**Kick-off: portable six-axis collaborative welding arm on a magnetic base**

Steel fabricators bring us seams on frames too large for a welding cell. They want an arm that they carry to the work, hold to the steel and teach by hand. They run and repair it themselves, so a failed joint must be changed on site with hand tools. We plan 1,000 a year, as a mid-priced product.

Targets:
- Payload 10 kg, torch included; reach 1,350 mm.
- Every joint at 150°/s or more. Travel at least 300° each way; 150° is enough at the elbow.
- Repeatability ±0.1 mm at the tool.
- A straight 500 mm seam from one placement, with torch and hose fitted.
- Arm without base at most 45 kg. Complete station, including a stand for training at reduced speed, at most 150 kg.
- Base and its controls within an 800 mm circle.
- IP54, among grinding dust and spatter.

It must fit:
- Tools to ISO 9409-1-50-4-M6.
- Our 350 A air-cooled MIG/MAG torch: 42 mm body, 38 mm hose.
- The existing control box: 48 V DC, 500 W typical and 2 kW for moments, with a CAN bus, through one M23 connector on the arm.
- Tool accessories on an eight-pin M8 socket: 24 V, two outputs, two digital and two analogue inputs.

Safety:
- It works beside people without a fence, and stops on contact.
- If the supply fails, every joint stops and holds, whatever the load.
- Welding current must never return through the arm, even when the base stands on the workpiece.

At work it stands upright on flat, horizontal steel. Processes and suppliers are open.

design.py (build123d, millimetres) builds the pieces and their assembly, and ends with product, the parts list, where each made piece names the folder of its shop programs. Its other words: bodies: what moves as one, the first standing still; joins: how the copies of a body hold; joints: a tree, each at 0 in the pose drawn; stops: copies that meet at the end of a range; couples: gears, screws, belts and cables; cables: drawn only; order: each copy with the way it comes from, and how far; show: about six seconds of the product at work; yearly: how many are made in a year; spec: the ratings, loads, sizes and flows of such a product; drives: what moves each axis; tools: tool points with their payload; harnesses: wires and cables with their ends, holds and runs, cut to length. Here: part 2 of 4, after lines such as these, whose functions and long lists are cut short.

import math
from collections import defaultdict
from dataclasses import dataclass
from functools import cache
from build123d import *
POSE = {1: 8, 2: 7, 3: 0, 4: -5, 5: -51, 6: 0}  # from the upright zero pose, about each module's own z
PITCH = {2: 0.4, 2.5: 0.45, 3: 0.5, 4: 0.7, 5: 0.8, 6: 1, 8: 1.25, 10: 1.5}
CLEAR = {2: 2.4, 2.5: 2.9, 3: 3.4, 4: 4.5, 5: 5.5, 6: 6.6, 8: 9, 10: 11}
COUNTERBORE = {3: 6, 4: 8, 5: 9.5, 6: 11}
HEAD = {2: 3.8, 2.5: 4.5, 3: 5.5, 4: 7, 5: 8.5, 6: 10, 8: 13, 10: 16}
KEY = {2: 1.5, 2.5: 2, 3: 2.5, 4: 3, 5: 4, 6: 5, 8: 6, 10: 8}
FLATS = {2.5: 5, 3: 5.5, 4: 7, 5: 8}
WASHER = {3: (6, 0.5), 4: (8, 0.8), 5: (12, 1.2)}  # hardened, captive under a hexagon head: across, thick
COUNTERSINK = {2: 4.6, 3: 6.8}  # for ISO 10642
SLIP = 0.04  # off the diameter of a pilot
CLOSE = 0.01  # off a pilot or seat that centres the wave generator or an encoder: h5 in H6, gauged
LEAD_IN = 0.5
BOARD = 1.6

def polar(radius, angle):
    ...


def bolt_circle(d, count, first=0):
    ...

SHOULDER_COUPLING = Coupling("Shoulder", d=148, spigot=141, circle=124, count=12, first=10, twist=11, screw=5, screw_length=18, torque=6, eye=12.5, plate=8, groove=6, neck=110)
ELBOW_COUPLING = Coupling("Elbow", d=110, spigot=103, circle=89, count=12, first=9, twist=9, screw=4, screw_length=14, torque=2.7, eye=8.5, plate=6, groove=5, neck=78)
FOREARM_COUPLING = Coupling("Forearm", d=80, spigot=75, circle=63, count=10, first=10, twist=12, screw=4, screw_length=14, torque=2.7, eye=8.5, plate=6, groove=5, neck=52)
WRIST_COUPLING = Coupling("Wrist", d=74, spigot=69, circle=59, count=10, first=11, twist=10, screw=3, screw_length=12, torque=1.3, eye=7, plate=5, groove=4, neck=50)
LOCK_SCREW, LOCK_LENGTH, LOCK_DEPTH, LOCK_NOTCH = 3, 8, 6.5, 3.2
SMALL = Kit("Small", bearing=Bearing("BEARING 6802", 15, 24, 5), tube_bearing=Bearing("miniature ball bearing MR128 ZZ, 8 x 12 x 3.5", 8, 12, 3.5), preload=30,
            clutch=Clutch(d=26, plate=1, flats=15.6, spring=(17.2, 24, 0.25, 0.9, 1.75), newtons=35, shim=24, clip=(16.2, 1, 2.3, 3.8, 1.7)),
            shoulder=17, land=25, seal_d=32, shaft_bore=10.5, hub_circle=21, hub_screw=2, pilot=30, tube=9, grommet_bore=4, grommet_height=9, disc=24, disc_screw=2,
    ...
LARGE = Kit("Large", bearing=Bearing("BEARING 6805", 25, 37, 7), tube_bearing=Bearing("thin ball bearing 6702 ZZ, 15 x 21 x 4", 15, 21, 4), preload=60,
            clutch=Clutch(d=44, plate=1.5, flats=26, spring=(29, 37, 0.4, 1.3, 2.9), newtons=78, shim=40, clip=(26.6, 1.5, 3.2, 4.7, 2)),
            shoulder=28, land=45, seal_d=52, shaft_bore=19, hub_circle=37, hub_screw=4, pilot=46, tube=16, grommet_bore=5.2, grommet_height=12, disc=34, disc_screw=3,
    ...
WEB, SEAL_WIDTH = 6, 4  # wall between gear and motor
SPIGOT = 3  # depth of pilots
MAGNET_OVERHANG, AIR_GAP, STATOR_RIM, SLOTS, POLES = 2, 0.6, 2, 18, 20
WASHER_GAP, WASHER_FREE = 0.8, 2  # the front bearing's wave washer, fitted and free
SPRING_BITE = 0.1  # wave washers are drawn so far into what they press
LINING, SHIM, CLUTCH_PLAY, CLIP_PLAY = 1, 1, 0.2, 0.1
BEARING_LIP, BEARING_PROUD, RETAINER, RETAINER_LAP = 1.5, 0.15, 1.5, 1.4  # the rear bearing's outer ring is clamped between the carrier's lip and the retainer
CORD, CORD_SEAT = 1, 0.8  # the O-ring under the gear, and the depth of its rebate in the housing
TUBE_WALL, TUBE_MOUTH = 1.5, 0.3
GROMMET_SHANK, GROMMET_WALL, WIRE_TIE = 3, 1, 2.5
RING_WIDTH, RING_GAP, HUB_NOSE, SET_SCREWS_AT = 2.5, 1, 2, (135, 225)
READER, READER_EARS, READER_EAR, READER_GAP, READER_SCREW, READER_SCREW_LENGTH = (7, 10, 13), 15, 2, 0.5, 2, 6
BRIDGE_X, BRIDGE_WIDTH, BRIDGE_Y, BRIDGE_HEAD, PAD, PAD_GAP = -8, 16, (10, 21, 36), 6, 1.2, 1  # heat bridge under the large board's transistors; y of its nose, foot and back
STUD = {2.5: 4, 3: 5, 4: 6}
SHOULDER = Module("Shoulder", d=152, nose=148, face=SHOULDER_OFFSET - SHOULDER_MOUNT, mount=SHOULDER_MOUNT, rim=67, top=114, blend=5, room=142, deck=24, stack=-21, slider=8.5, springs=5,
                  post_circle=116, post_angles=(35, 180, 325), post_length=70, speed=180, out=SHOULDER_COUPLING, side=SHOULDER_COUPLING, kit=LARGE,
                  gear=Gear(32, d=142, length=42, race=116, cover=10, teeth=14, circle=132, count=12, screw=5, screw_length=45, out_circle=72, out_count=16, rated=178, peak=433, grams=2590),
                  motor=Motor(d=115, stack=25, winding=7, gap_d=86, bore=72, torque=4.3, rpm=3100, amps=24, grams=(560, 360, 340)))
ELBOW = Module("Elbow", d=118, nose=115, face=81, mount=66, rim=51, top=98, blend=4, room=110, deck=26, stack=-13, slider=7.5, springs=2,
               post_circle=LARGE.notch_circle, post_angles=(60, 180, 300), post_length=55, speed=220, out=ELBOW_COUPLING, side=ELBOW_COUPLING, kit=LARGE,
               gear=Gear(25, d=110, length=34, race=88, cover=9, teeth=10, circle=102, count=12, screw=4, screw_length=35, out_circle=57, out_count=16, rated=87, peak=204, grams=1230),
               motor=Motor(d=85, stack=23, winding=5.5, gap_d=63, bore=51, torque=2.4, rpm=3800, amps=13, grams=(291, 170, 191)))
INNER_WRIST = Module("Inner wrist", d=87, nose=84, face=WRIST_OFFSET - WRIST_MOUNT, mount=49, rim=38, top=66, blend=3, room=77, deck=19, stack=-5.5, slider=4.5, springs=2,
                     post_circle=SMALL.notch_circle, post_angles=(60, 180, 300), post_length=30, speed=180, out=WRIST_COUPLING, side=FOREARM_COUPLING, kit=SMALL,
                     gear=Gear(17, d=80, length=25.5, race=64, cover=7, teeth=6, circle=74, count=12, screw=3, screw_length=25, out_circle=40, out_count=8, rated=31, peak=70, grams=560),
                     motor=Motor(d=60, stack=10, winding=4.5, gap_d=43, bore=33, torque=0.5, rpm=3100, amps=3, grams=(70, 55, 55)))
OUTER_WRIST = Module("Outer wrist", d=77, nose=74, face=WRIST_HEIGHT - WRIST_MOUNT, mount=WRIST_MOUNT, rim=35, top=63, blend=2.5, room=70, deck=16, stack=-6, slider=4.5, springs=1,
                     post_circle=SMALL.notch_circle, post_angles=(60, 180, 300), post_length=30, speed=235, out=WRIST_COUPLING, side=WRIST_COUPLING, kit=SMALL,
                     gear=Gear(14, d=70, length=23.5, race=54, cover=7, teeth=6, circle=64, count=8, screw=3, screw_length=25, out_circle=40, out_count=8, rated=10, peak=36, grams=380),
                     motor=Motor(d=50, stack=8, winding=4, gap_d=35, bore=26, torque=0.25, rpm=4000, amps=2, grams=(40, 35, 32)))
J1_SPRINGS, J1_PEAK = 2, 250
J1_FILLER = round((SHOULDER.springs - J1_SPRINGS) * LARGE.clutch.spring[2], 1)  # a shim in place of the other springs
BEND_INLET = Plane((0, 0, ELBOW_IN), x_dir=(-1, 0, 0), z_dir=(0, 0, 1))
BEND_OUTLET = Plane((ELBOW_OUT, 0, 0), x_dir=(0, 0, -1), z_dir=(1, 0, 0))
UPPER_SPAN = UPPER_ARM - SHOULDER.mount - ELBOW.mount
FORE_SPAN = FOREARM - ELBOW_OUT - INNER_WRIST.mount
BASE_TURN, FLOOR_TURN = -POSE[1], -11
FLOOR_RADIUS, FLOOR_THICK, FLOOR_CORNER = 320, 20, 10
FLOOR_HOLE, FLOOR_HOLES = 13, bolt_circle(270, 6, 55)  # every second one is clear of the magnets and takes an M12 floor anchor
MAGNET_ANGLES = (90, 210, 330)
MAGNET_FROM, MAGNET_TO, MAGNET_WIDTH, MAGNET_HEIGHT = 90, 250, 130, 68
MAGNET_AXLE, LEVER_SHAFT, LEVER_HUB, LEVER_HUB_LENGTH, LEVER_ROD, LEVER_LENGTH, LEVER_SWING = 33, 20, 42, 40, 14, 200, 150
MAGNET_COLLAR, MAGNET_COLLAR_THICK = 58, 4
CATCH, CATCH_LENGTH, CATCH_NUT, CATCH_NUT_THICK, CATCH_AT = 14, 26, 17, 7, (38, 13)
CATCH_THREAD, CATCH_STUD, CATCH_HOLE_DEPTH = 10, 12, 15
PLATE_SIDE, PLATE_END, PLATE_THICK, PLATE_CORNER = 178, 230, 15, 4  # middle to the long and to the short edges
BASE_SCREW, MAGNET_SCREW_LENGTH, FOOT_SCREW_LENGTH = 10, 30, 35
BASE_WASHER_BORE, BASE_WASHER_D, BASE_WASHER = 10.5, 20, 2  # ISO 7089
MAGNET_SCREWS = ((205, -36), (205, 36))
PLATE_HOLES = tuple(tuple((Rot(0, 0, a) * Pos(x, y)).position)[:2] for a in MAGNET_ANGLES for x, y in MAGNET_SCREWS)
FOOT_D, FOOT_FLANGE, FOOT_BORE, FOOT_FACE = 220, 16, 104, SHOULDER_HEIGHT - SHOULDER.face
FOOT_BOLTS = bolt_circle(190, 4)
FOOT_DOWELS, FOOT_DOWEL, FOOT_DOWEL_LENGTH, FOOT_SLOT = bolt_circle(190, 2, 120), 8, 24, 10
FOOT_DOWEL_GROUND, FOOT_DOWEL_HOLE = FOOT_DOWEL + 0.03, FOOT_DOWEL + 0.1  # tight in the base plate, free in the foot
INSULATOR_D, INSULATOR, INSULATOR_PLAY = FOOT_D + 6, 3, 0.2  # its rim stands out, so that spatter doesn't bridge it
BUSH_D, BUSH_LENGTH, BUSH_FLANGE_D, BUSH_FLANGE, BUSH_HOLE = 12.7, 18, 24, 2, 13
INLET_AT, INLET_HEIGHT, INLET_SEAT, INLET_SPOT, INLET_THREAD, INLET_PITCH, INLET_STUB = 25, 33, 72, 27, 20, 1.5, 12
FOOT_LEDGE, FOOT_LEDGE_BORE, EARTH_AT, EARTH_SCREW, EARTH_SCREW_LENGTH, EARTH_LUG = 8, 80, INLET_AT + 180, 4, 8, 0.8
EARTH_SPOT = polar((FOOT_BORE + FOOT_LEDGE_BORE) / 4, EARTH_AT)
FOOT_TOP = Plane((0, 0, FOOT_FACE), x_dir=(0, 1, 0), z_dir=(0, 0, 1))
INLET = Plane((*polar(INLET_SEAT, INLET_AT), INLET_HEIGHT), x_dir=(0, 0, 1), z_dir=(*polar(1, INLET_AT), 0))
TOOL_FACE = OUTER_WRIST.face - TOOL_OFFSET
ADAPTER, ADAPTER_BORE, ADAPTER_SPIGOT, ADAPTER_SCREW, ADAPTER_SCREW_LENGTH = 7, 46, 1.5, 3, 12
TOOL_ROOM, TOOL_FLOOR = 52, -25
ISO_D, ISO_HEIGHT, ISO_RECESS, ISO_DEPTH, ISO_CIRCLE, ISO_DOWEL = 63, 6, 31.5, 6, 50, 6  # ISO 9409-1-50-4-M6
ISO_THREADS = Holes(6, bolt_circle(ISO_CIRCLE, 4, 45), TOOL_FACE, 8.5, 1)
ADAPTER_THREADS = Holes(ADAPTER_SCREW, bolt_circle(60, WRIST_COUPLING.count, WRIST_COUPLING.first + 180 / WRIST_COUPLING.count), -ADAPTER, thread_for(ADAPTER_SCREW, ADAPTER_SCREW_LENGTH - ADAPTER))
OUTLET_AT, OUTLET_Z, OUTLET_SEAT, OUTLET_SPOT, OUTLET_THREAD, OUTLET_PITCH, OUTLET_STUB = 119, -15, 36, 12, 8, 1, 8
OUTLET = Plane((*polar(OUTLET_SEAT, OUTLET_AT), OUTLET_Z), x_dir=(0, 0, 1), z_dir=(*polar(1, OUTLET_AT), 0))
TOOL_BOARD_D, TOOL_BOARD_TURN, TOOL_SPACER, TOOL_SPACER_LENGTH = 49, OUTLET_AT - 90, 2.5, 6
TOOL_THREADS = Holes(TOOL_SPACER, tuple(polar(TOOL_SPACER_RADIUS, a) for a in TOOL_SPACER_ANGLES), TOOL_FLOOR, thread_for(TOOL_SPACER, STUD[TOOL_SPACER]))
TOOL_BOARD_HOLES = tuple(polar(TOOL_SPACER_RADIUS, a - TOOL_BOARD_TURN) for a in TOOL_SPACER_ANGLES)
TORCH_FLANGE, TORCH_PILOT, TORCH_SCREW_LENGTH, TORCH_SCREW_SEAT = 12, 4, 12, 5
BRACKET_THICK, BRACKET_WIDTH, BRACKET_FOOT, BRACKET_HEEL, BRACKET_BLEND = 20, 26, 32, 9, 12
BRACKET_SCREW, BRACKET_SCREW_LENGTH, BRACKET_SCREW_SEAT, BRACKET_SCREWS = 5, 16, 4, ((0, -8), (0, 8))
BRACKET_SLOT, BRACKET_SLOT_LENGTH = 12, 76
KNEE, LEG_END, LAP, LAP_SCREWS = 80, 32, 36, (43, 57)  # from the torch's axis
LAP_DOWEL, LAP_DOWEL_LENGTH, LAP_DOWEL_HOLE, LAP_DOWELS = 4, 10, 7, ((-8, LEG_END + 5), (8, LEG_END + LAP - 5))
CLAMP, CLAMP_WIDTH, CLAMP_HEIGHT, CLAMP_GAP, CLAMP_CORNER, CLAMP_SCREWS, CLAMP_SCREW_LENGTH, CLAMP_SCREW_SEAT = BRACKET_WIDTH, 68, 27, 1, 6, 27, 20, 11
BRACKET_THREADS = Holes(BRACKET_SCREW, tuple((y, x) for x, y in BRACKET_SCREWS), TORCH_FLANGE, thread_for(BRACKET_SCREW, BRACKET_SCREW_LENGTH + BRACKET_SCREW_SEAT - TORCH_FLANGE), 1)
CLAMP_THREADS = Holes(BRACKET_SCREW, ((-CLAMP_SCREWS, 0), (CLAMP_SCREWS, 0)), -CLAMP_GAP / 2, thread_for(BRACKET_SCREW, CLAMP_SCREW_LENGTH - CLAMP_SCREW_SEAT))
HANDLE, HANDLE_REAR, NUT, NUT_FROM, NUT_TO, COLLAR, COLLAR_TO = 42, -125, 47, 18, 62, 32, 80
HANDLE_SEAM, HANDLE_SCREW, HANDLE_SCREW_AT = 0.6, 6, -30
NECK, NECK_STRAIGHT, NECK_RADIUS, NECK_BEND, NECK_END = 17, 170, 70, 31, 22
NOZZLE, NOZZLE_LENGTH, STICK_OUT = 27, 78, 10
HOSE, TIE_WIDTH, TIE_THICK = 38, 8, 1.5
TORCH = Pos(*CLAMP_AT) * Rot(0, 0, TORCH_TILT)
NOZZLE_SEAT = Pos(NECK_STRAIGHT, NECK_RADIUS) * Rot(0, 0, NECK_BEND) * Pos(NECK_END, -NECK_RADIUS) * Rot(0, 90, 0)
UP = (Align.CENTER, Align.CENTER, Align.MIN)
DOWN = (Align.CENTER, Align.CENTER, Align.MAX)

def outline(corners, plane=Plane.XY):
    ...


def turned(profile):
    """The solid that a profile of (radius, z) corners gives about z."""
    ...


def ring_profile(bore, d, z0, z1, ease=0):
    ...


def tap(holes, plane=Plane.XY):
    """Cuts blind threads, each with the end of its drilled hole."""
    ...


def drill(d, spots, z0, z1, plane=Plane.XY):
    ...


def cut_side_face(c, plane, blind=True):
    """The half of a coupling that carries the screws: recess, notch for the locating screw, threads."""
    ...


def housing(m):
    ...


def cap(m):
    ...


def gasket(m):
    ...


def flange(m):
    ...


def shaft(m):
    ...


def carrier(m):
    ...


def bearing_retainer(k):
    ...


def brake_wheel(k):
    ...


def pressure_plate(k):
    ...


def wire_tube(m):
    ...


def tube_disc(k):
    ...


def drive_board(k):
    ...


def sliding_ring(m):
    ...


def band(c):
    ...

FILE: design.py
# ================================================================ base
def floor_corners():
    return [(x, y, -FLOOR_CORNER) for x, y in bolt_circle(2 * FLOOR_RADIUS, 8)]


def make_floor_plate():
    with BuildPart() as part:
        extrude(outline(floor_corners()), FLOOR_THICK, dir=(0, 0, 1))
        drill(FLOOR_HOLE, FLOOR_HOLES, 0, FLOOR_THICK)
    return part.part


def plate_corners():
    half = (2 * PLATE_SIDE - PLATE_END) / math.sqrt(3)
    return [(*tuple(Vector(PLATE_END, y).rotate(Axis.Z, a))[:2], -PLATE_CORNER) for a in MAGNET_ANGLES for y in (-half, half)]


def make_base_plate():
    with BuildPart() as part:
        extrude(outline(plate_corners()), PLATE_THICK, dir=(0, 0, 1))
        drill(CLEAR[BASE_SCREW], PLATE_HOLES, 0, PLATE_THICK)
        drill(BASE_SCREW, FOOT_BOLTS, 0, PLATE_THICK)
        drill(FOOT_DOWEL, FOOT_DOWELS, 0, PLATE_THICK)
    return part.part


def make_insulating_plate():
    with BuildPart() as part:
        Cylinder(INSULATOR_D / 2, INSULATOR, align=UP)
        drill(BUSH_HOLE, FOOT_BOLTS, 0, INSULATOR)
        drill(FOOT_DOWEL + INSULATOR_PLAY, FOOT_DOWELS, 0, INSULATOR)
    return part.part


def foot_profile():
    c, top = SHOULDER_COUPLING, FOOT_FACE + SHOULDER_COUPLING.lip
    return [(FOOT_LEDGE_BORE / 2, 0, 1), (FOOT_D / 2, 0, LEAD_IN), (FOOT_D / 2, FOOT_FLANGE, 2), (c.d / 2, FOOT_FLANGE, -3), (c.d / 2, top, 0.3),
            (c.spigot / 2, top, LEAD_IN), (c.spigot / 2, FOOT_FACE), (FOOT_BORE / 2, FOOT_FACE, 1), (FOOT_BORE / 2, FOOT_LEDGE), (FOOT_LEDGE_BORE / 2, FOOT_LEDGE, LEAD_IN)]


def foot_slot():
    """The second dowel only clocks the foot, so its hole is long toward the first."""
    spot = Vector(*FOOT_DOWELS[1])
    with BuildSketch(Plane(spot, x_dir=spot, z_dir=(0, 0, 1))) as slot:
        SlotOverall(FOOT_SLOT, FOOT_DOWEL_HOLE)
    return slot.sketch


def make_foot():
    with BuildPart() as part:
        revolve(outline(foot_profile(), Plane.XZ), Axis.Z)
        cut_side_face(SHOULDER_COUPLING, FOOT_TOP)
        drill(BUSH_HOLE, FOOT_BOLTS, 0, FOOT_FLANGE)
        drill(FOOT_DOWEL_HOLE, FOOT_DOWELS[:1], 0, FOOT_FLANGE)
        extrude(foot_slot(), FOOT_FLANGE, mode=Mode.SUBTRACT)
        drill(EARTH_SCREW, [EARTH_SPOT], 0, FOOT_LEDGE)
        drill(INLET_SPOT, [(0, 0)], 0, 5, INLET)
        drill(INLET_THREAD, [(0, 0)], -INLET_SEAT / 2, 0, INLET)
    return part.part


# ================================================================ tool end and torch mount
def adapter_profile():
    c, spigot = WRIST_COUPLING, (TOOL_ROOM - SLIP) / 2
    return [(ADAPTER_BORE / 2, -ADAPTER - ADAPTER_SPIGOT, 0.3), (spigot, -ADAPTER - ADAPTER_SPIGOT, 0.3), (spigot, -ADAPTER), (c.d / 2, -ADAPTER, 0.3), (c.d / 2, c.lip, 0.3),
            (c.spigot / 2, c.lip, LEAD_IN), (c.spigot / 2, 0), (ADAPTER_BORE / 2, 0, LEAD_IN)]


def make_adapter_ring():
    with BuildPart() as part:
        revolve(outline(adapter_profile(), Plane.XZ), Axis.Z)
        cut_side_face(WRIST_COUPLING, Plane.XY, blind=False)
        drill(CLEAR[ADAPTER_SCREW], ADAPTER_THREADS.spots, -ADAPTER, 0)
        with Locations(*ADAPTER_THREADS.spots):
            Cone(0, COUNTERSINK[ADAPTER_SCREW] / 2, COUNTERSINK[ADAPTER_SCREW] / 2, align=DOWN, mode=Mode.SUBTRACT)
    return part.part


def tool_end_profile():
    r, step, spigot = WRIST_COUPLING.d / 2, TOOL_FACE + ISO_HEIGHT, (ISO_D - SLIP / 2) / 2
    return [(0, TOOL_FACE + ISO_DEPTH), (ISO_RECESS / 2, TOOL_FACE + ISO_DEPTH), (ISO_RECESS / 2, TOOL_FACE, LEAD_IN), (spigot, TOOL_FACE, LEAD_IN), (spigot, step), (r, step, 2),
            (r, -ADAPTER, 0.3), (TOOL_ROOM / 2, -ADAPTER, LEAD_IN), (TOOL_ROOM / 2, TOOL_FLOOR), (0, TOOL_FLOOR)]


def make_tool_end():
    with BuildPart() as part:
        revolve(outline(tool_end_profile(), Plane.XZ), Axis.Z)
        for threads in (ISO_THREADS, ADAPTER_THREADS, TOOL_THREADS):
            tap(threads)
        drill(ISO_DOWEL, [(-ISO_CIRCLE / 2, 0)], TOOL_FACE, TOOL_FACE + ISO_DEPTH)
        drill(OUTLET_SPOT, [(0, 0)], 0, 3, OUTLET)
        drill(OUTLET_THREAD, [(0, 0)], -OUTLET_SEAT / 2, 0, OUTLET)
    return part.part


def make_tool_board():
    with BuildPart() as part:
        Cylinder(TOOL_BOARD_D / 2, BOARD, align=UP)
        drill(TOOL_SPACER + 0.2, TOOL_BOARD_HOLES, 0, BOARD)
    return part.part


def torch_flange_profile():
    pilot = (ISO_RECESS - SLIP) / 2
    return [(0, -TORCH_PILOT), (pilot, -TORCH_PILOT, LEAD_IN), (pilot, 0), (ISO_D / 2, 0, LEAD_IN), (ISO_D / 2, TORCH_FLANGE, 1), (0, TORCH_FLANGE)]


def make_torch_flange():
    with BuildPart() as part:  # mates with ISO 9409-1-50-4-M6
        revolve(outline(torch_flange_profile(), Plane.XZ), Axis.Z)
        drill(CLEAR[ISO_THREADS.size], ISO_THREADS.spots, 0, TORCH_FLANGE)
        drill(COUNTERBORE[ISO_THREADS.size], ISO_THREADS.spots, TORCH_SCREW_SEAT, TORCH_FLANGE)
        drill(ISO_DOWEL, [(0, ISO_CIRCLE / 2)], 0, TORCH_FLANGE)
        drill(CLEAR[BRACKET_SCREW], BRACKET_SCREWS, 0, TORCH_FLANGE)
        drill(COUNTERBORE[BRACKET_SCREW], BRACKET_SCREWS, -TORCH_PILOT, BRACKET_SCREW_SEAT)
    return part.part


def on_torch(x, y):
    return tuple((TORCH * Pos(x, y)).position)[:2]


def bracket_corners():
    heel, half = TORCH_FLANGE + BRACKET_HEEL, BRACKET_WIDTH / 2
    return [(TORCH_FLANGE, BRACKET_FOOT / 2), (TORCH_FLANGE, -BRACKET_FOOT / 2), (heel, -BRACKET_FOOT / 2, -BRACKET_BLEND), (*on_torch(-half, KNEE - half / 2), -BRACKET_BLEND),
            on_torch(-half, LEG_END), on_torch(half, LEG_END), (*on_torch(half, KNEE + half / 2), -2 * BRACKET_BLEND), (heel, BRACKET_FOOT / 2, -BRACKET_BLEND)]


def bracket_slot():
    heel, knee = Vector(TORCH_FLANGE + BRACKET_HEEL, 0), Vector(*on_torch(0, KNEE))
    reach = (knee - heel).normalized() * (BRACKET_SLOT_LENGTH - BRACKET_SLOT) / 2
    return [tuple((heel + knee) / 2 + reach * side)[:2] for side in (-0.7, 1.3)]


def make_torch_bracket():
    with BuildPart() as part:
        extrude(outline(bracket_corners()), BRACKET_THICK / 2, both=True)
        with BuildSketch():
            SlotArc(Edge.make_line(*bracket_slot()), BRACKET_SLOT)
        extrude(amount=BRACKET_THICK, both=True, mode=Mode.SUBTRACT)
        with Locations(TORCH * Pos(0, LEG_END)):  # half lap for the saddle
            Box(2 * BRACKET_WIDTH, 2 * LAP, BRACKET_THICK, align=DOWN, mode=Mode.SUBTRACT)
        spots = [on_torch(0, y) for y in LAP_SCREWS]
        drill(CLEAR[BRACKET_SCREW], spots, 0, BRACKET_THICK)
        drill(COUNTERBORE[BRACKET_SCREW], spots, BRACKET_SCREW_SEAT, BRACKET_THICK)
        drill(LAP_DOWEL, [on_torch(*spot) for spot in LAP_DOWELS], 0, LAP_DOWEL_HOLE)
        tap(BRACKET_THREADS, Plane.YZ)
    return part.part


def saddle_corners():
    half, tongue = CLAMP_WIDTH / 2, BRACKET_THICK / 2
    return [(-half, CLAMP_GAP / 2), (half, CLAMP_GAP / 2), (half, CLAMP_HEIGHT, CLAMP_CORNER), (tongue, CLAMP_HEIGHT, CLAMP_HEIGHT - LEG_END), (tongue, LEG_END + LAP, LEAD_IN),
            (0, LEG_END + LAP, LEAD_IN), (0, CLAMP_HEIGHT, CLAMP_HEIGHT - LEG_END), (-half, CLAMP_HEIGHT, CLAMP_CORNER)]


def make_clamp_saddle():
    with BuildPart() as part:  # z along the torch
        extrude(outline(saddle_corners()), CLAMP / 2, both=True)
        Hole(HANDLE / 2)
        tap(CLAMP_THREADS, Plane.XZ)
        drill(BRACKET_SCREW, [(y, 0) for y in LAP_SCREWS], 0, BRACKET_THICK / 2, Plane.YZ)
        drill(LAP_DOWEL, [(y, x) for x, y in LAP_DOWELS], 0, BRACKET_THICK / 2, Plane.YZ)
    return part.part


def clamp_cap_corners():
    half = CLAMP_WIDTH / 2
    return [(half, -CLAMP_GAP / 2), (-half, -CLAMP_GAP / 2), (-half, -CLAMP_HEIGHT, CLAMP_CORNER), (half, -CLAMP_HEIGHT, CLAMP_CORNER)]


def make_clamp_cap():
    with BuildPart() as part:
        extrude(outline(clamp_cap_corners()), CLAMP / 2, both=True)
        Hole(HANDLE / 2)
        drill(CLEAR[BRACKET_SCREW], CLAMP_THREADS.spots, 0, CLAMP_HEIGHT, Plane.XZ)
        drill(COUNTERBORE[BRACKET_SCREW], CLAMP_THREADS.spots, CLAMP_SCREW_SEAT, CLAMP_HEIGHT, Plane.XZ)
    return part.part


# ================================================================ the module pieces, size by size
def make_shoulder_housing():
    return housing(SHOULDER)


def make_shoulder_cap():
    return cap(SHOULDER)


def make_shoulder_gasket():
    return gasket(SHOULDER)


def make_shoulder_output_flange():
    return flange(SHOULDER)


def make_shoulder_motor_shaft():
    return shaft(SHOULDER)


def make_shoulder_carrier():
    return carrier(SHOULDER)


def make_shoulder_wire_tube():
    return wire_tube(SHOULDER)


def make_elbow_housing():
    return housing(ELBOW)


def make_elbow_cap():
    return cap(ELBOW)


def make_elbow_gasket():
    return gasket(ELBOW)


def make_elbow_output_flange():
    return flange(ELBOW)


def make_elbow_motor_shaft():
    return shaft(ELBOW)


def make_elbow_carrier():
    return carrier(ELBOW)


def make_elbow_wire_tube():
    return wire_tube(ELBOW)


def make_inner_wrist_housing():
    return housing(INNER_WRIST)


def make_inner_wrist_cap():
    return cap(INNER_WRIST)


def make_inner_wrist_gasket():
    return gasket(INNER_WRIST)


def make_inner_wrist_output_flange():
    return flange(INNER_WRIST)


def make_inner_wrist_motor_shaft():
    return shaft(INNER_WRIST)


def make_inner_wrist_carrier():
    return carrier(INNER_WRIST)


def make_inner_wrist_wire_tube():
    return wire_tube(INNER_WRIST)


def make_outer_wrist_housing():
    return housing(OUTER_WRIST)


def make_outer_wrist_cap():
    return cap(OUTER_WRIST)


def make_outer_wrist_gasket():
    return gasket(OUTER_WRIST)


def make_outer_wrist_output_flange():
    return flange(OUTER_WRIST)


def make_outer_wrist_motor_shaft():
    return shaft(OUTER_WRIST)


def make_outer_wrist_carrier():
    return carrier(OUTER_WRIST)


def make_outer_wrist_wire_tube():
    return wire_tube(OUTER_WRIST)


def make_large_brake_wheel():
    return brake_wheel(LARGE)


def make_large_pressure_plate():
    return pressure_plate(LARGE)


def make_large_bearing_retainer():
    return bearing_retainer(LARGE)


def make_large_tube_disc():
    return tube_disc(LARGE)


def make_large_drive_board():
    return drive_board(LARGE)


def make_small_brake_wheel():
    return brake_wheel(SMALL)


def make_small_pressure_plate():
    return pressure_plate(SMALL)


def make_small_bearing_retainer():
    return bearing_retainer(SMALL)


def make_small_tube_disc():
    return tube_disc(SMALL)


def make_small_drive_board():
    return drive_board(SMALL)


def make_shoulder_band():
    return band(SHOULDER_COUPLING)


def make_shoulder_sliding_ring():
    return sliding_ring(SHOULDER)


def make_elbow_band():
    return band(ELBOW_COUPLING)


def make_elbow_sliding_ring():
    return sliding_ring(ELBOW)


def make_forearm_band():
    return band(FOREARM_COUPLING)


def make_wrist_band():
    return band(WRIST_COUPLING)


def make_inner_wrist_sliding_ring():
    return sliding_ring(INNER_WRIST)


def make_outer_wrist_sliding_ring():
    return sliding_ring(OUTER_WRIST)


# ================================================================ bought parts
def hexagon(flats, z0, z1, mode=Mode.ADD):
    with BuildSketch(Plane.XY.offset(z0)) as section:
        RegularPolygon(flats / 2, 6, major_radius=False)
    extrude(section.sketch, z1 - z0, mode=mode)


def ring(bore, d, z0, z1, ease=0):
    return turned(ring_profile(bore, d, z0, z1, ease))


def shank_profile(size, length):
    return [(0, -length), (size / 2, -length, 0.12 * size), (size / 2, 0)]


def cap_screw(size, length):
    with BuildPart() as part:
        add(turned([*shank_profile(size, length), (HEAD[size] / 2, 0), (HEAD[size] / 2, size, size / 10), (0, size)]))
        hexagon(KEY[size], 0.45 * size, size, Mode.SUBTRACT)
    return part.part


def hexagon_screw(size, length):
    """With its captive washer, which bears on z = 0."""
    across, thick = WASHER[size]
    with BuildPart() as part:
        add(turned([*shank_profile(size, length - thick), (across / 2, 0), (across / 2, thick), (0, thick)]))
        hexagon(FLATS[size], thick, thick + {3: 2, 4: 2.8, 5: 3.5}[size])
    return part.part


def flush_screw(size, length):
    with BuildPart() as part:
        add(turned([*shank_profile(size, length)[:2], (size / 2, -0.62 * size), (1.12 * size, 0), (0, 0)]))
        hexagon(size - 1, -0.45 * size, 0, Mode.SUBTRACT)
    return part.part


def set_screw(size, length):
    with BuildPart() as part:
        add(turned([*shank_profile(size, length), (0, 0)]))
        hexagon(size / 2, -0.5 * size, 0, Mode.SUBTRACT)
    return part.part


def post_depth(size, length):
    return min(length - 2, 3 * size)


def post(size, length):
    with BuildPart() as part:
        add(turned([*shank_profile(size, STUD[size]), (0, 0)]))
        hexagon(FLATS[size], 0, length)
        drill(size, [(0, 0)], length - post_depth(size, length), length)
    return part.part


def dowel(d, length):
    return turned([(0, 0), (d / 2, 0, LEAD_IN), (d / 2, length, LEAD_IN), (0, length)])


FLEX_FLANGE, FLEX_WALL, MESH, RACE_GAP = 2.5, 0.4, 0.15, 0.3


def gear_flexspline(m):
    g, r = m.gear, m.gear.pitch_d / 2
    with BuildPart() as part:
        add(turned([(r - FLEX_WALL, m.cam), (r, m.cam), (r, m.seat - FLEX_WALL, -1), (g.race / 2, m.seat - FLEX_WALL), (g.race / 2, m.seat - FLEX_FLANGE),
                    (g.d / 2 - CLOSE, m.seat - FLEX_FLANGE), (g.d / 2 - CLOSE, m.seat, 0.3), (r - FLEX_WALL, m.seat, -1 - FLEX_WALL)]))
        drill(CLEAR[g.screw], m.gear_threads.spots, m.back, m.seat)
    return part.part


def gear_outer_ring(m):
    g = m.gear
    with BuildPart() as part:
        add(ring(g.race + RACE_GAP, g.d - 2 * CLOSE, m.seat - g.grip, m.seat - FLEX_FLANGE, 0.3))
        drill(CLEAR[g.screw], m.gear_threads.spots, m.back, m.seat)
    return part.part


def gear_circular_spline(m):
    """It is the inner ring of the crossed roller bearing too. The gear's maker puts the wave generator in at the toothed end,
    and then screws the output cover on, which is drawn in one with the spline"""
    g, teeth, end = m.gear, m.gear.pitch_d / 2 + MESH, m.seat - FLEX_FLANGE - 0.5
    with BuildPart() as part:
        add(turned([(m.kit.pilot / 2, m.back, LEAD_IN), (g.race / 2, m.back, LEAD_IN), (g.race / 2, end), (teeth + 1, end), (teeth + 1, m.cam + g.teeth), (teeth, m.cam + g.teeth),
                    (teeth, m.back + g.cover), (m.kit.pilot / 2, m.back + g.cover)]))
        drill(g.screw, m.out_spots, m.back, m.back + 1.9 * g.screw)
    return part.part


def gear_wave_generator(m):
    g, r = m.gear, m.gear.pitch_d / 2 - FLEX_WALL - MESH
    with BuildPart() as part:
        add(ring(m.kit.shoulder, 2 * r, m.cam, m.cam + g.teeth, 0.2))
        add(ring(1.7 * r, 1.88 * r, m.cam, m.cam + 1), mode=Mode.SUBTRACT)  # between the races of its thin bearing
        drill(CLEAR[m.kit.hub_screw], m.cam_threads.spots, m.cam, m.cam + g.teeth)
    return part.part


def gear_o_ring(m):
    with BuildPart() as part:
        Torus((m.gear.o_ring + CORD) / 2, CORD / 2)
    return part.part


def motor_stack(m):
    with BuildPart() as part:
        add(ring(m.motor.gap_d, m.motor.d, m.stack, m.stack + m.motor.stack))
        with PolarLocations(m.motor.gap_d / 2, SLOTS):
            Box(2.4, 1.2, m.d, mode=Mode.SUBTRACT)
    return part.part

def motor_windings(m):
    t = m.motor
    with BuildPart() as part:
        for z in (m.stack - t.winding, m.stack + t.stack):
            add(ring(t.gap_d + 2.6, t.d - 2 * STATOR_RIM, z, z + t.winding, 0.8))
    return part.part


def motor_rotor(m):
    t = m.motor
    with BuildPart() as part:
        add(ring(t.bore, t.gap_d - 2 * AIR_GAP, m.stack - MAGNET_OVERHANG, m.stack + t.stack + MAGNET_OVERHANG))
        with PolarLocations(t.gap_d / 2, POLES):
            Box(4, 0.5, m.d, mode=Mode.SUBTRACT)
    return part.part


def ball_row(b, play=0):
    """The ring that the balls sweep; it dips into the inner ring's groove."""
    ball = (b.d - b.bore) / 7
    return Pos(0, 0, b.width / 2) * Torus(b.split / 2 + 0.7 * ball, ball + play, mode=Mode.PRIVATE)


def bearing_inner(b):
    with BuildPart() as part:
        add(ring(b.bore, b.split, 0, b.width, 0.2))
        add(ball_row(b, SLIP / 2), mode=Mode.SUBTRACT)
    return part.part


def bearing_outer(b):
    """With balls and seals."""
    with BuildPart() as part:
        add(ring(b.split + RACE_GAP, b.d, 0, b.width, 0.2))
        add(ball_row(b))
    return part.part


def brake_lining(k):
    return ring(k.shoulder + CLUTCH_PLAY, k.clutch.d, 0, LINING)


def brake_spring(k):
    bore, d, thick, fitted, free = k.clutch.spring
    rise = (fitted + SPRING_BITE - thick) / 2
    edges = [Edge.make_spline([(*polar(r, a), rise + rise * math.cos(math.radians(3 * a))) for a in range(0, 360, 10)], periodic=True) for r in (bore / 2, d / 2)]
    with BuildPart() as part:
        extrude(Face.make_surface_from_curves(*edges), thick, dir=(0, 0, 1))
    return part.part


def brake_shim(k, thick=SHIM):
    return ring(k.shoulder + CLIP_PLAY, k.clutch.shim, 0, thick)


def circlip(k):
    groove, thick, back, lug, hole = k.clutch.clip
    r = groove / 2
    with BuildPart() as part:
        with BuildSketch():
            with Locations((0, 0.2 * back)):
                Circle(r + 0.8 * back)
            Rectangle(6 * hole, r + lug, align=(Align.CENTER, Align.MAX))
            Circle(r + lug, mode=Mode.INTERSECT)
            Circle(r, mode=Mode.SUBTRACT)
            Rectangle(2 * hole, r + lug, align=(Align.CENTER, Align.MAX), mode=Mode.SUBTRACT)
            with Locations((0, -math.sqrt((r + lug / 2) ** 2 - 4 * hole ** 2))), GridLocations(4 * hole, 0, 2, 1):
                Circle(hole / 2, mode=Mode.SUBTRACT)
        extrude(amount=thick)
    return part.part


def gap_pad():
    with BuildPart() as part:
        Box(BRIDGE_WIDTH, BRIDGE_Y[2] - BRIDGE_Y[0], PAD, align=UP)
    return part.part


def grommet(k):
    """Its flange lies on z = 0, the barbed shank under it, the cone and its nipple above. Under the nipple the bore widens, so that the wires twist clear of the rubber."""
    bore, hole, nipple = k.grommet_bore / 2, k.tube_end / 2, k.grommet_height - WIRE_TIE - 0.3
    wide = k.tube / 2 - TUBE_WALL - 0.2
    return turned([(bore, nipple), (wide, 0), (wide, -GROMMET_SHANK, 0.3), (hole - 0.2, -GROMMET_SHANK), (hole + 0.3, -BOARD), (hole + 0.05, -BOARD), (hole + 0.05, 0), (hole + 1.2, 0), (hole + 1.2, 1),
                   (bore + GROMMET_WALL, nipple), (bore + GROMMET_WALL, k.grommet_height), (bore, k.grommet_height, 0.3)])


def grommet_tie(k):
    bore = k.grommet_bore + 2 * GROMMET_WALL - 0.3
    with BuildPart() as part:
        add(ring(bore, bore + 2, 0, WIRE_TIE))
        with Locations((bore / 2 + 2, 0)):  # ratchet head
            Box(3, 4, WIRE_TIE, align=UP)
    return part.part


def lead_bush(k):
    r, nose = k.lead_hole / 2, -k.carrier - SPIGOT
    return turned([(r - 1, nose, 0.3), (r, nose, 0.3), (r, 0), (r + k.lead_flange, 0), (r + k.lead_flange, 1), (r - 1, 1, 0.3)])


def wave_washer(k):  # drawn flat at its fitted height
    return ring(k.bearing.d - 4.5, k.bearing.d - 0.5, -WASHER_GAP, SPRING_BITE)


def oil_seal(k):
    lip, r = k.land / 2 - 0.1, k.seal_d / 2
    return turned([(lip, 1), (lip + 1, 0.5), (lip + 1.2, SEAL_WIDTH - 1), (r - 1, SEAL_WIDTH - 1), (r - 1, 0), (r, 0), (r, SEAL_WIDTH, 0.3), (lip + 0.4, SEAL_WIDTH)])


def motor_hub(k):
    """Bore and outside of an encoder's hub, and the height of its set screws."""
    return k.bearing.bore, k.bearing.bore + 2 * k.set_screw + 3, k.track - k.boss / 2


def output_hub(k):
    return k.tube_end, k.tube_end + 2 * k.set_screw + 3, k.hub_top - BEARING_PROUD - k.track - RING_WIDTH - k.boss / 2


def set_screw_planes(z):
    return [Plane((0, 0, z), x_dir=(0, 0, 1), z_dir=(*polar(1, angle), 0)) for angle in SET_SCREWS_AT]


def encoder_ring(k, hub, nose, nose_length, track):
    """A magnetic track on a steel hub, whose nose stands on a bearing's inner ring."""
    bore, d, z = hub
    with BuildPart() as part:
        add(ring(bore, nose, 0, nose_length))
        add(ring(bore, d, nose_length, z + k.boss / 2))
        add(ring(bore, k.ring, track, track + RING_WIDTH))
        for plane in set_screw_planes(z):
            drill(k.set_screw, [(0, 0)], 0, d, plane)
    return part.part


def motor_encoder_ring(k):
    return encoder_ring(k, motor_hub(k), k.shoulder, HUB_NOSE, k.track)


def output_encoder_ring(k):
    return encoder_ring(k, output_hub(k), k.tube + 0.2, RING_GAP, RING_GAP)


def encoder_head(k):
    with BuildPart() as part:
        Box(*READER, align=UP)
        Box(READER[0], READER_EARS + 5, READER_EAR, align=UP)
        drill(CLEAR[READER_SCREW], bolt_circle(READER_EARS, 2, 90), 0, READER_EAR)
    return part.part


ARMATURE = 3, 7  # its ends over the solenoid's shoulder, drawn back


def brake_solenoid(k):
    nose, r = -k.carrier - SPIGOT, k.pin / 2 + 0.03
    return turned([(r, nose), (k.solenoid_thread / 2, nose, LEAD_IN), (k.solenoid_thread / 2, 0), (k.solenoid / 2, 0), (k.solenoid / 2, k.solenoid_length, LEAD_IN), (0, k.solenoid_length),
                   (0, ARMATURE[1]), (r + 1, ARMATURE[1]), (r + 1, ARMATURE[0] - k.stroke), (r, ARMATURE[0] - k.stroke)])


def brake_pin(k):
    tip, r = k.stroke - k.carrier - SPIGOT - k.star_drop, k.pin / 2
    return turned([(0, tip), (r, tip, 0.3), (r, ARMATURE[0]), (r + 1, ARMATURE[0]), (r + 1, ARMATURE[1]), (0, ARMATURE[1])])


def magnet_body():
    length = MAGNET_TO - MAGNET_FROM
    with BuildPart() as part:
        extrude(outline([(-MAGNET_WIDTH / 2, 0, 2), (MAGNET_WIDTH / 2, 0, 2), (MAGNET_WIDTH / 2, MAGNET_HEIGHT, -10), (-MAGNET_WIDTH / 2, MAGNET_HEIGHT, -10)], Plane.YZ.offset(MAGNET_FROM)), length, dir=(1, 0, 0))
        with Locations((MAGNET_FROM + length / 2, 0, 0)):  # groove between the poles
            Box(length, MAGNET_WIDTH / 3, 10, mode=Mode.SUBTRACT)
        with Locations(*[(MAGNET_FROM + length / 2, side * MAGNET_WIDTH / 2, MAGNET_HEIGHT / 2 - 3) for side in (-1, 1)]):  # sunk panels
            Box(length - 30, 2, MAGNET_HEIGHT - 26, mode=Mode.SUBTRACT)
        with Locations(Plane.YZ.offset(MAGNET_TO)):
            with Locations((0, MAGNET_AXLE)), GridLocations(MAGNET_WIDTH - 24, MAGNET_HEIGHT - 24, 2, 2):  # sunk screws of the end cover
                Cylinder(4.5, 6, mode=Mode.SUBTRACT)
        drill(LEVER_SHAFT + 0.1, [(0, MAGNET_AXLE)], MAGNET_TO - 2 * LEVER_SHAFT, MAGNET_TO, Plane.YZ)
        drill(CATCH_THREAD, [CATCH_AT], MAGNET_TO - CATCH_HOLE_DEPTH, MAGNET_TO, Plane.YZ)
        drill(BASE_SCREW, MAGNET_SCREWS, MAGNET_HEIGHT - 2 * BASE_SCREW, MAGNET_HEIGHT)
    return part.part


def magnet_collar():
    return ring(LEVER_HUB + 1, MAGNET_COLLAR, 0, MAGNET_COLLAR_THICK, LEAD_IN)


def magnet_catch():
    """The lever's safety catch, with its lock nut."""
    with BuildPart() as part:
        add(turned([(0, -CATCH_STUD), (CATCH_THREAD / 2, -CATCH_STUD, 1), (CATCH_THREAD / 2, 0), (CATCH / 2, 0), (CATCH / 2, CATCH_LENGTH, 2), (0, CATCH_LENGTH)]))
        hexagon(CATCH_NUT, 0, CATCH_NUT_THICK)
    return part.part


def magnet_hub():
    with BuildPart() as part:
        add(turned([(0, 1 - 2 * LEVER_SHAFT), (LEVER_SHAFT / 2, 1 - 2 * LEVER_SHAFT), (LEVER_SHAFT / 2, 0.5), (LEVER_HUB / 2, 0.5), (LEVER_HUB / 2, LEVER_HUB_LENGTH, -3), (0, LEVER_HUB_LENGTH)]))
        drill(LEVER_ROD, [(0, 0.7 * LEVER_HUB_LENGTH)], -LEVER_HUB, 0, Plane.YZ)
    return part.part


def magnet_lever():
    r = LEVER_ROD / 2
    return turned([(0, 0), (r, 0), (r, LEVER_LENGTH - 22), (r + 3, LEVER_LENGTH - 18, -3), (r + 3, LEVER_LENGTH, -5), (r - 3, LEVER_LENGTH), (r - 3, LEVER_LENGTH + 8, -2), (0, LEVER_LENGTH + 8)])


def base_washer():
    return ring(BASE_WASHER_BORE, BASE_WASHER_D, 0, BASE_WASHER)


def insulating_bush():
    """Its flange lies on z = 0; the sleeve runs through the foot and on into the insulating plate"""
    bore, r, rim = BASE_WASHER_BORE / 2, BUSH_D / 2, BUSH_FLANGE_D / 2
    return turned([(bore, -BUSH_LENGTH), (r, -BUSH_LENGTH, LEAD_IN), (r, 0), (rim, 0), (rim, BUSH_FLANGE), (bore, BUSH_FLANGE, 0.3)])


def base_socket():
    with BuildPart() as part:
        add(turned([(0, -INLET_STUB), (INLET_THREAD / 2, -INLET_STUB, 1), (INLET_THREAD / 2, 0), (13, 0), (13, 8, 1), (11.5, 8), (11.5, 28, 1), (9.5, 28), (9.5, 14), (0, 14)]))
        with Locations((0, 0, 14)), PolarLocations(5.5, 6):
            Cylinder(1, 10, align=UP)
    return part.part


def tool_socket():
    """With its knurled dust cap on."""
    with BuildPart() as part:
        add(turned([(0, -OUTLET_STUB), (OUTLET_THREAD / 2, -OUTLET_STUB, LEAD_IN), (OUTLET_THREAD / 2, 0), (5, 0), (5, 2), (5.75, 2), (5.75, 13, 0.8), (0, 13)]))
        drill(0.8, bolt_circle(11.5, 18), 2, 13)
    return part.part


def torch_handle():
    r = HANDLE / 2
    with BuildPart() as part:
        add(turned([(0, HANDLE_REAR), (r - 1, HANDLE_REAR, 1), (r, HANDLE_REAR / 2), (r, NUT_FROM), (NUT / 2, NUT_FROM, 1), (NUT / 2, NUT_TO, -6), (COLLAR / 2, NUT_TO), (COLLAR / 2, COLLAR_TO, 2), (0, COLLAR_TO)]))
        drill(6, bolt_circle(NUT + 3, 10), NUT_FROM + 4, NUT_TO)  # flutes of the neck nut
        with Locations((0, 0, HANDLE_REAR)), GridLocations(HANDLE, 0, 2, 1):  # seam between the two shells
            Box(3, HANDLE_SEAM, NUT_FROM - HANDLE_REAR, align=UP, mode=Mode.SUBTRACT)
        drill(HANDLE_SCREW + 0.4, [(0, HANDLE_SCREW_AT)], -r, 2.5 - r, Plane.XZ)
    return part.part


def torch_screw():
    """The head of the screw that holds the handle's shells."""
    with BuildPart() as part:
        add(turned([(0, 0), (HANDLE_SCREW / 2, 0), (HANDLE_SCREW / 2, 2.5, -1), (0, 2.5)]))
        hexagon(2.5, 1, 2.5, Mode.SUBTRACT)
    return part.part


def torch_neck():
    bent = Pos(NECK_STRAIGHT, NECK_RADIUS) * Rot(0, 0, NECK_BEND) * Pos(0, -NECK_RADIUS)
    with BuildPart() as part:
        with BuildLine():
            Line((COLLAR_TO, 0), (NECK_STRAIGHT, 0))
            RadiusArc((NECK_STRAIGHT, 0), bent.position, -NECK_RADIUS)
            Line(bent.position, NOZZLE_SEAT.position)
        with BuildSketch(Plane.YZ.offset(COLLAR_TO)):
            Circle(NECK / 2)
        sweep()
    return part.part


def torch_nozzle():
    r = NOZZLE / 2
    return turned([(0, 0), (r - 2, 0, 1), (r - 2, 6), (r, 6, 1), (r, NOZZLE_LENGTH - 24, -20), (r - 3.5, NOZZLE_LENGTH), (r - 5.5, NOZZLE_LENGTH), (r - 3, NOZZLE_LENGTH / 2), (0, NOZZLE_LENGTH / 2)])


def torch_tip():
    return turned([(0, NOZZLE_LENGTH / 2), (4, NOZZLE_LENGTH / 2), (4, NOZZLE_LENGTH - 1, 2), (0.6, NOZZLE_LENGTH - 1), (0.6, NOZZLE_LENGTH + STICK_OUT), (0, NOZZLE_LENGTH + STICK_OUT)])


def hose_tie(d):
    """Round a tube of this diameter and the hose beside it on +x."""
    far = (d + HOSE) / 2
    angle = math.degrees(math.acos((d - HOSE) / 2 / far))
    with BuildPart() as part:
        with BuildSketch():
            for more, mode in ((TIE_THICK, Mode.ADD), (0, Mode.SUBTRACT)):
                (x0, y0), (x1, y1) = polar(d / 2 + more, angle), polar(HOSE / 2 + more, angle)
                with BuildLine():
                    ThreePointArc((x0, y0), (-d / 2 - more, 0), (x0, -y0))
                    Line((x0, -y0), (far + x1, -y1))
                    ThreePointArc((far + x1, -y1), (far + HOSE / 2 + more, 0), (far + x1, y1))
                    Line((far + x1, y1), (x0, y0))
                make_face(mode=mode)
        extrude(amount=TIE_WIDTH / 2, both=True)
        with Locations((far + HOSE / 2 + TIE_WIDTH / 2 + 0.5, 0)):  # ratchet head
            Box(TIE_WIDTH, TIE_WIDTH + 4, TIE_WIDTH + 4)
    return part.part


# ================================================================ where everything goes
PIECES, PLACES, BODIES = {}, defaultdict(list), defaultdict(list)
JOINS, JOINTS, STOPS, COUPLES, DRIVES, ORDER, HARNESSES = [], [], [], [], [], [], []
ORANGE, BLACK = "#f0782a paint", "#1c1c1e anodised"


def at(frame, x=0, y=0, z=0):
    return [round(v, 4) for v in (frame * Pos(x, y, z)).position]


def way(frame, x=0, y=0, z=0):
    return [round(v, 7) for v in ((frame * Pos(x, y, z)).position - frame.position).normalized()]


def put(name, entry, place, body):
    """Enters one more copy of a piece, and gives the copy's name."""
    PIECES[name] = entry
    PLACES[name].append(place)
    BODIES[body].append(f"{name}-{len(PLACES[name])}")
    return BODIES[body][-1]


def made(name, material, finish, place, body):
    return put(name, {"folder": name.lower().replace(" ", "_"), "material": material, "finish": finish}, place, body)


def bought(name, sold_as, material, finish, grams, place, body, **more):
    return put(name, {"bought": sold_as, "material": material, "finish": finish, "grams": grams, **more}, place, body)


def thread(d, spots, z0, z1, male=False, pitch=None):
    return [{"male": male, "d": d, "pitch": pitch or PITCH[d], "from": [x, y, z0], "to": [x, y, z1]} for x, y in spots]


def step(copies, frame, z=1, x=0, travel=60, **more):
    return {"put": [copies] if isinstance(copies, str) else list(copies), "from": way(frame, x, 0, z), "travel": travel, **more}


def group(name, first, *steps):
    ORDER.append({"group": name, "steps": [{"put": [first]}, *steps]})
    return "@" + name


def screws(size, length, frame, spots, z, body, head=1, kind="Cap screw"):
    """The step that drives a set of screws; their heads bear at z and look up, or down where head is -1."""
    standard = {"Cap screw": "ISO4762", "Flush screw": "ISO10642"}[kind]  # class 12.9 and 10.9; all screws and posts go in with medium threadlocker
    entry = {"bought": f"{standard} M{size}x{length}", "finish": "steel" if kind == "Flush screw" else "blackened steel"}
    copies = [put(f"{kind} M{size}x{length}", entry, frame * Pos(x, y, z) * Rot(90 - 90 * head, 0, 0), body) for x, y in spots]
    return step(copies, frame, head, travel=length + 30)


def flush(size):
    """How far a flush screw's head stands over its countersink."""
    return 1.12 * size - COUNTERSINK[size] / 2


def posts(size, length, frame, spots, z, body):
    threads = thread(size, [(0, 0)], 0, -STUD[size], True) + thread(size, [(0, 0)], length, length - post_depth(size, length))
    sold_as = f"hexagon spacer bolt M{size} x {length} + {STUD[size]}, male-female, nickel-plated brass"
    grams = round(0.007 * FLATS[size] ** 2 * length, 1)
    return step([bought(f"Post M{size}x{length}", sold_as, "brass", "nickel", grams, frame * Pos(x, y, z), body, threads=threads) for x, y in spots], frame)


def dowels(d, length, frame, spots, z, holder, body):
    pins = [put(f"Dowel {d}x{length}", {"bought": f"ISO2338 {d}x{length}"}, frame * Pos(x, y, z), body) for x, y in spots]
    JOINS.extend([pin, holder, "press"] for pin in pins)
    return step(pins, frame)


def coupling_screws(c, face, body):
    """They stand a turn loose until the plate is twisted home. A torque wrench with an open jaw then tightens them crosswise through the groove, to the coupling's torque"""
    sold_as = f"hexagon screw M{c.screw} x {c.screw_length} with captive hardened washer {WASHER[c.screw][0]}, class 10.9, tightened to {c.torque} N m"
    threads, grams = thread(c.screw, [(0, 0)], 0, WASHER[c.screw][1] - c.screw_length, True), round(c.screw ** 2 * c.screw_length / 100, 1)
    copies = [bought(f"Hexagon screw M{c.screw}x{c.screw_length}", sold_as, "alloy steel", "blackened steel", grams, face * Pos(x, y, c.plate), body, threads=threads) for x, y in c.spots]
    return step(copies, face, travel=c.screw_length + 30)


def couple(c, face, comer, body, side):
    """The heads pass the keyholes, a twist locks them, and the locating screw keeps the twist. side: 1 if the keyhole plate comes, -1 if the screws do."""
    ORDER.append(step(comer, face, side, turn={"at": at(face), "axis": way(face, z=1), "angle": -side * c.twist}))
    seat = math.sqrt(c.d ** 2 - LOCK_NOTCH ** 2) / 2
    ORDER.append(screws(LOCK_SCREW, LOCK_LENGTH, face * Plane.YZ.location, [(0, c.plate / 2)], seat, body))


def sealing_band(c, place, body):
    return made(f"{c.name} band", "rubber NBR", "black rubber", place, body)


def ball_bearing(name, b, place, inner, outer):
    """Sealed on both sides, which keeps the gear's grease in"""
    more = {} if b.sold_as.startswith("BEARING") else {"material": "bearing steel", "finish": "bright steel", "grams": round((b.d ** 2 - b.bore ** 2) * b.width / 480, 1)}
    return [put(f"{name} {side} ring", {"bought": b.sold_as, **more}, place, body) for side, body in (("inner", inner), ("outer", outer))]


def encoder_steps(k, name, sold_as, hub, place, grams, body):
    """The hub slides down onto a bearing's inner ring, and two set screws lock it."""
    bore, d, z = hub
    planes, length = set_screw_planes(z), k.set_screw + 1
    threads = [{"male": False, "d": k.set_screw, "pitch": PITCH[k.set_screw], "from": at(p.location, z=d / 2), "to": at(p.location, z=bore / 2)} for p in planes]
    steps = [step(bought(name, sold_as, "steel", "blackened steel", grams, place, body, threads=threads), place)]
    for frame in (place * p.location * Pos(0, 0, bore / 2 + length) for p in planes):
        steps.append(step(put(f"Set screw M{k.set_screw}x{length}", {"bought": f"ISO4026 M{k.set_screw}x{length}", "finish": "blackened steel"}, frame, body), frame, travel=length + 2))
    return steps


def clutch_steps(m, case, joint, rotor):
    """Places the brake wheel in its friction clutch, from the shaft's collar outward."""
    k, c, body = m.kit, m.kit.clutch, f"{joint} brake wheel"
    (bore, d, thick, fitted, free), level = c.spring, lambda z: case * Pos(0, 0, z)
    linings = [bought(f"{k.name} brake lining", f"friction washer for slip clutches {k.shoulder} x {c.d} x {LINING}, resin-bonded, dry", "phenolic laminate", "dark grey plastic", round(c.d ** 2 / 1100, 1), level(z), rotor)
               for z in (m.star - LINING, m.plate - LINING)]
    wheel = made(f"{k.name} brake wheel", "steel C45", "bright steel", level(m.star), body)
    plate = made(f"{k.name} pressure plate", "stainless steel 304", "steel", level(m.plate), rotor)
    springs = [bought(f"{k.name} brake spring", f"wave spring washer {d} x {bore} x {thick}, {free} high when free, {c.newtons} N at {fitted}", "spring steel", "steel",
                      round((d ** 2 - bore ** 2) * thick / 162, 2), level(m.spring + n * thick), rotor, flexible=True) for n in range(J1_SPRINGS if joint == "J1" else m.springs)]
    filler = [bought(f"{k.name} brake filler", f"shim washer DIN 988 {k.shoulder} x {c.shim} x {J1_FILLER}", "steel", "steel", round((c.shim ** 2 - k.shoulder ** 2) * J1_FILLER / 162, 1),
                     level(m.shim - J1_FILLER), rotor)] if joint == "J1" else []
    shim = bought(f"{k.name} brake shim", f"shim washer DIN 988 {k.shoulder} x {c.shim} x {SHIM}", "steel", "steel", round((c.shim ** 2 - k.shoulder ** 2) / 162, 1), level(m.shim), rotor)
    clip = bought(f"{k.name} circlip", f"shaft circlip DIN 471 {k.shoulder} x {c.clip[1]}", "spring steel", "blackened steel", round(k.shoulder ** 2 * c.clip[1] / 380, 1), level(m.clip), rotor, flexible=True)
    JOINS.extend([[linings[0], BODIES[rotor][0], "glue"], [linings[1], plate, "glue"], [clip, BODIES[rotor][0], "snap"]])
    JOINTS.append({"name": body, "type": "hinge", "on": rotor, "moves": body, "at": at(level(m.star)), "axis": way(case, z=1), "holds_by": [linings[1], wheel]})
    return [step(piece, case, travel=40) for piece in (linings[0], wheel, linings[1], plate, *springs, *filler, shim, clip)]


# Frames of the six housings (CASE) and of their output flanges (OUT), from the floor up.
MODULES = {1: SHOULDER, 2: SHOULDER, 3: ELBOW, 4: INNER_WRIST, 5: OUTER_WRIST, 6: OUTER_WRIST}
LINKS = ["base", "turret", "upper arm", "forearm", "first wrist", "second wrist", "tool"]
CASE, OUT = {}, {}


def side_of(n):
    return CASE[n] * MODULES[n].side_face.location


def face_of(n):
    return OUT[n] * Pos(0, 0, -MODULES[n].face)


def hang(n, face):
    CASE[n] = face * MODULES[n].side_face.location.inverse()
    OUT[n] = CASE[n] * Rot(0, 0, POSE[n])


def stand(n, face):
    OUT[n] = face * Pos(0, 0, MODULES[n].face)
    CASE[n] = OUT[n] * Rot(0, 0, POSE[n] + 180 * (n == 1))


BASE = Pos(0, 0, FLOOR_THICK) * Rot(0, 0, BASE_TURN)
PLATE = BASE * Pos(0, 0, MAGNET_HEIGHT)
PLATE_TOP = PLATE * Pos(0, 0, PLATE_THICK)
FOOT = PLATE_TOP * Pos(0, 0, INSULATOR)
stand(1, FOOT * FOOT_TOP.location)
stand(2, side_of(1))
hang(3, side_of(2) * Pos(0, 0, UPPER_SPAN) * Rot(180, 0, 0))
BEND = face_of(3) * BEND_INLET.location.inverse()
FORE = BEND * BEND_OUTLET.location
hang(4, FORE * Pos(0, 0, FORE_SPAN) * Rot(180, 0, 0))
hang(5, face_of(4))
hang(6, face_of(5))
TOOL = face_of(6)
BRACKET = TOOL * Plane((0, 0, TOOL_FACE), x_dir=(0, 0, -1), z_dir=(0, 1, 0)).location
GUN = BRACKET * TORCH
GRIP = GUN * Rot(0, 90, 0)
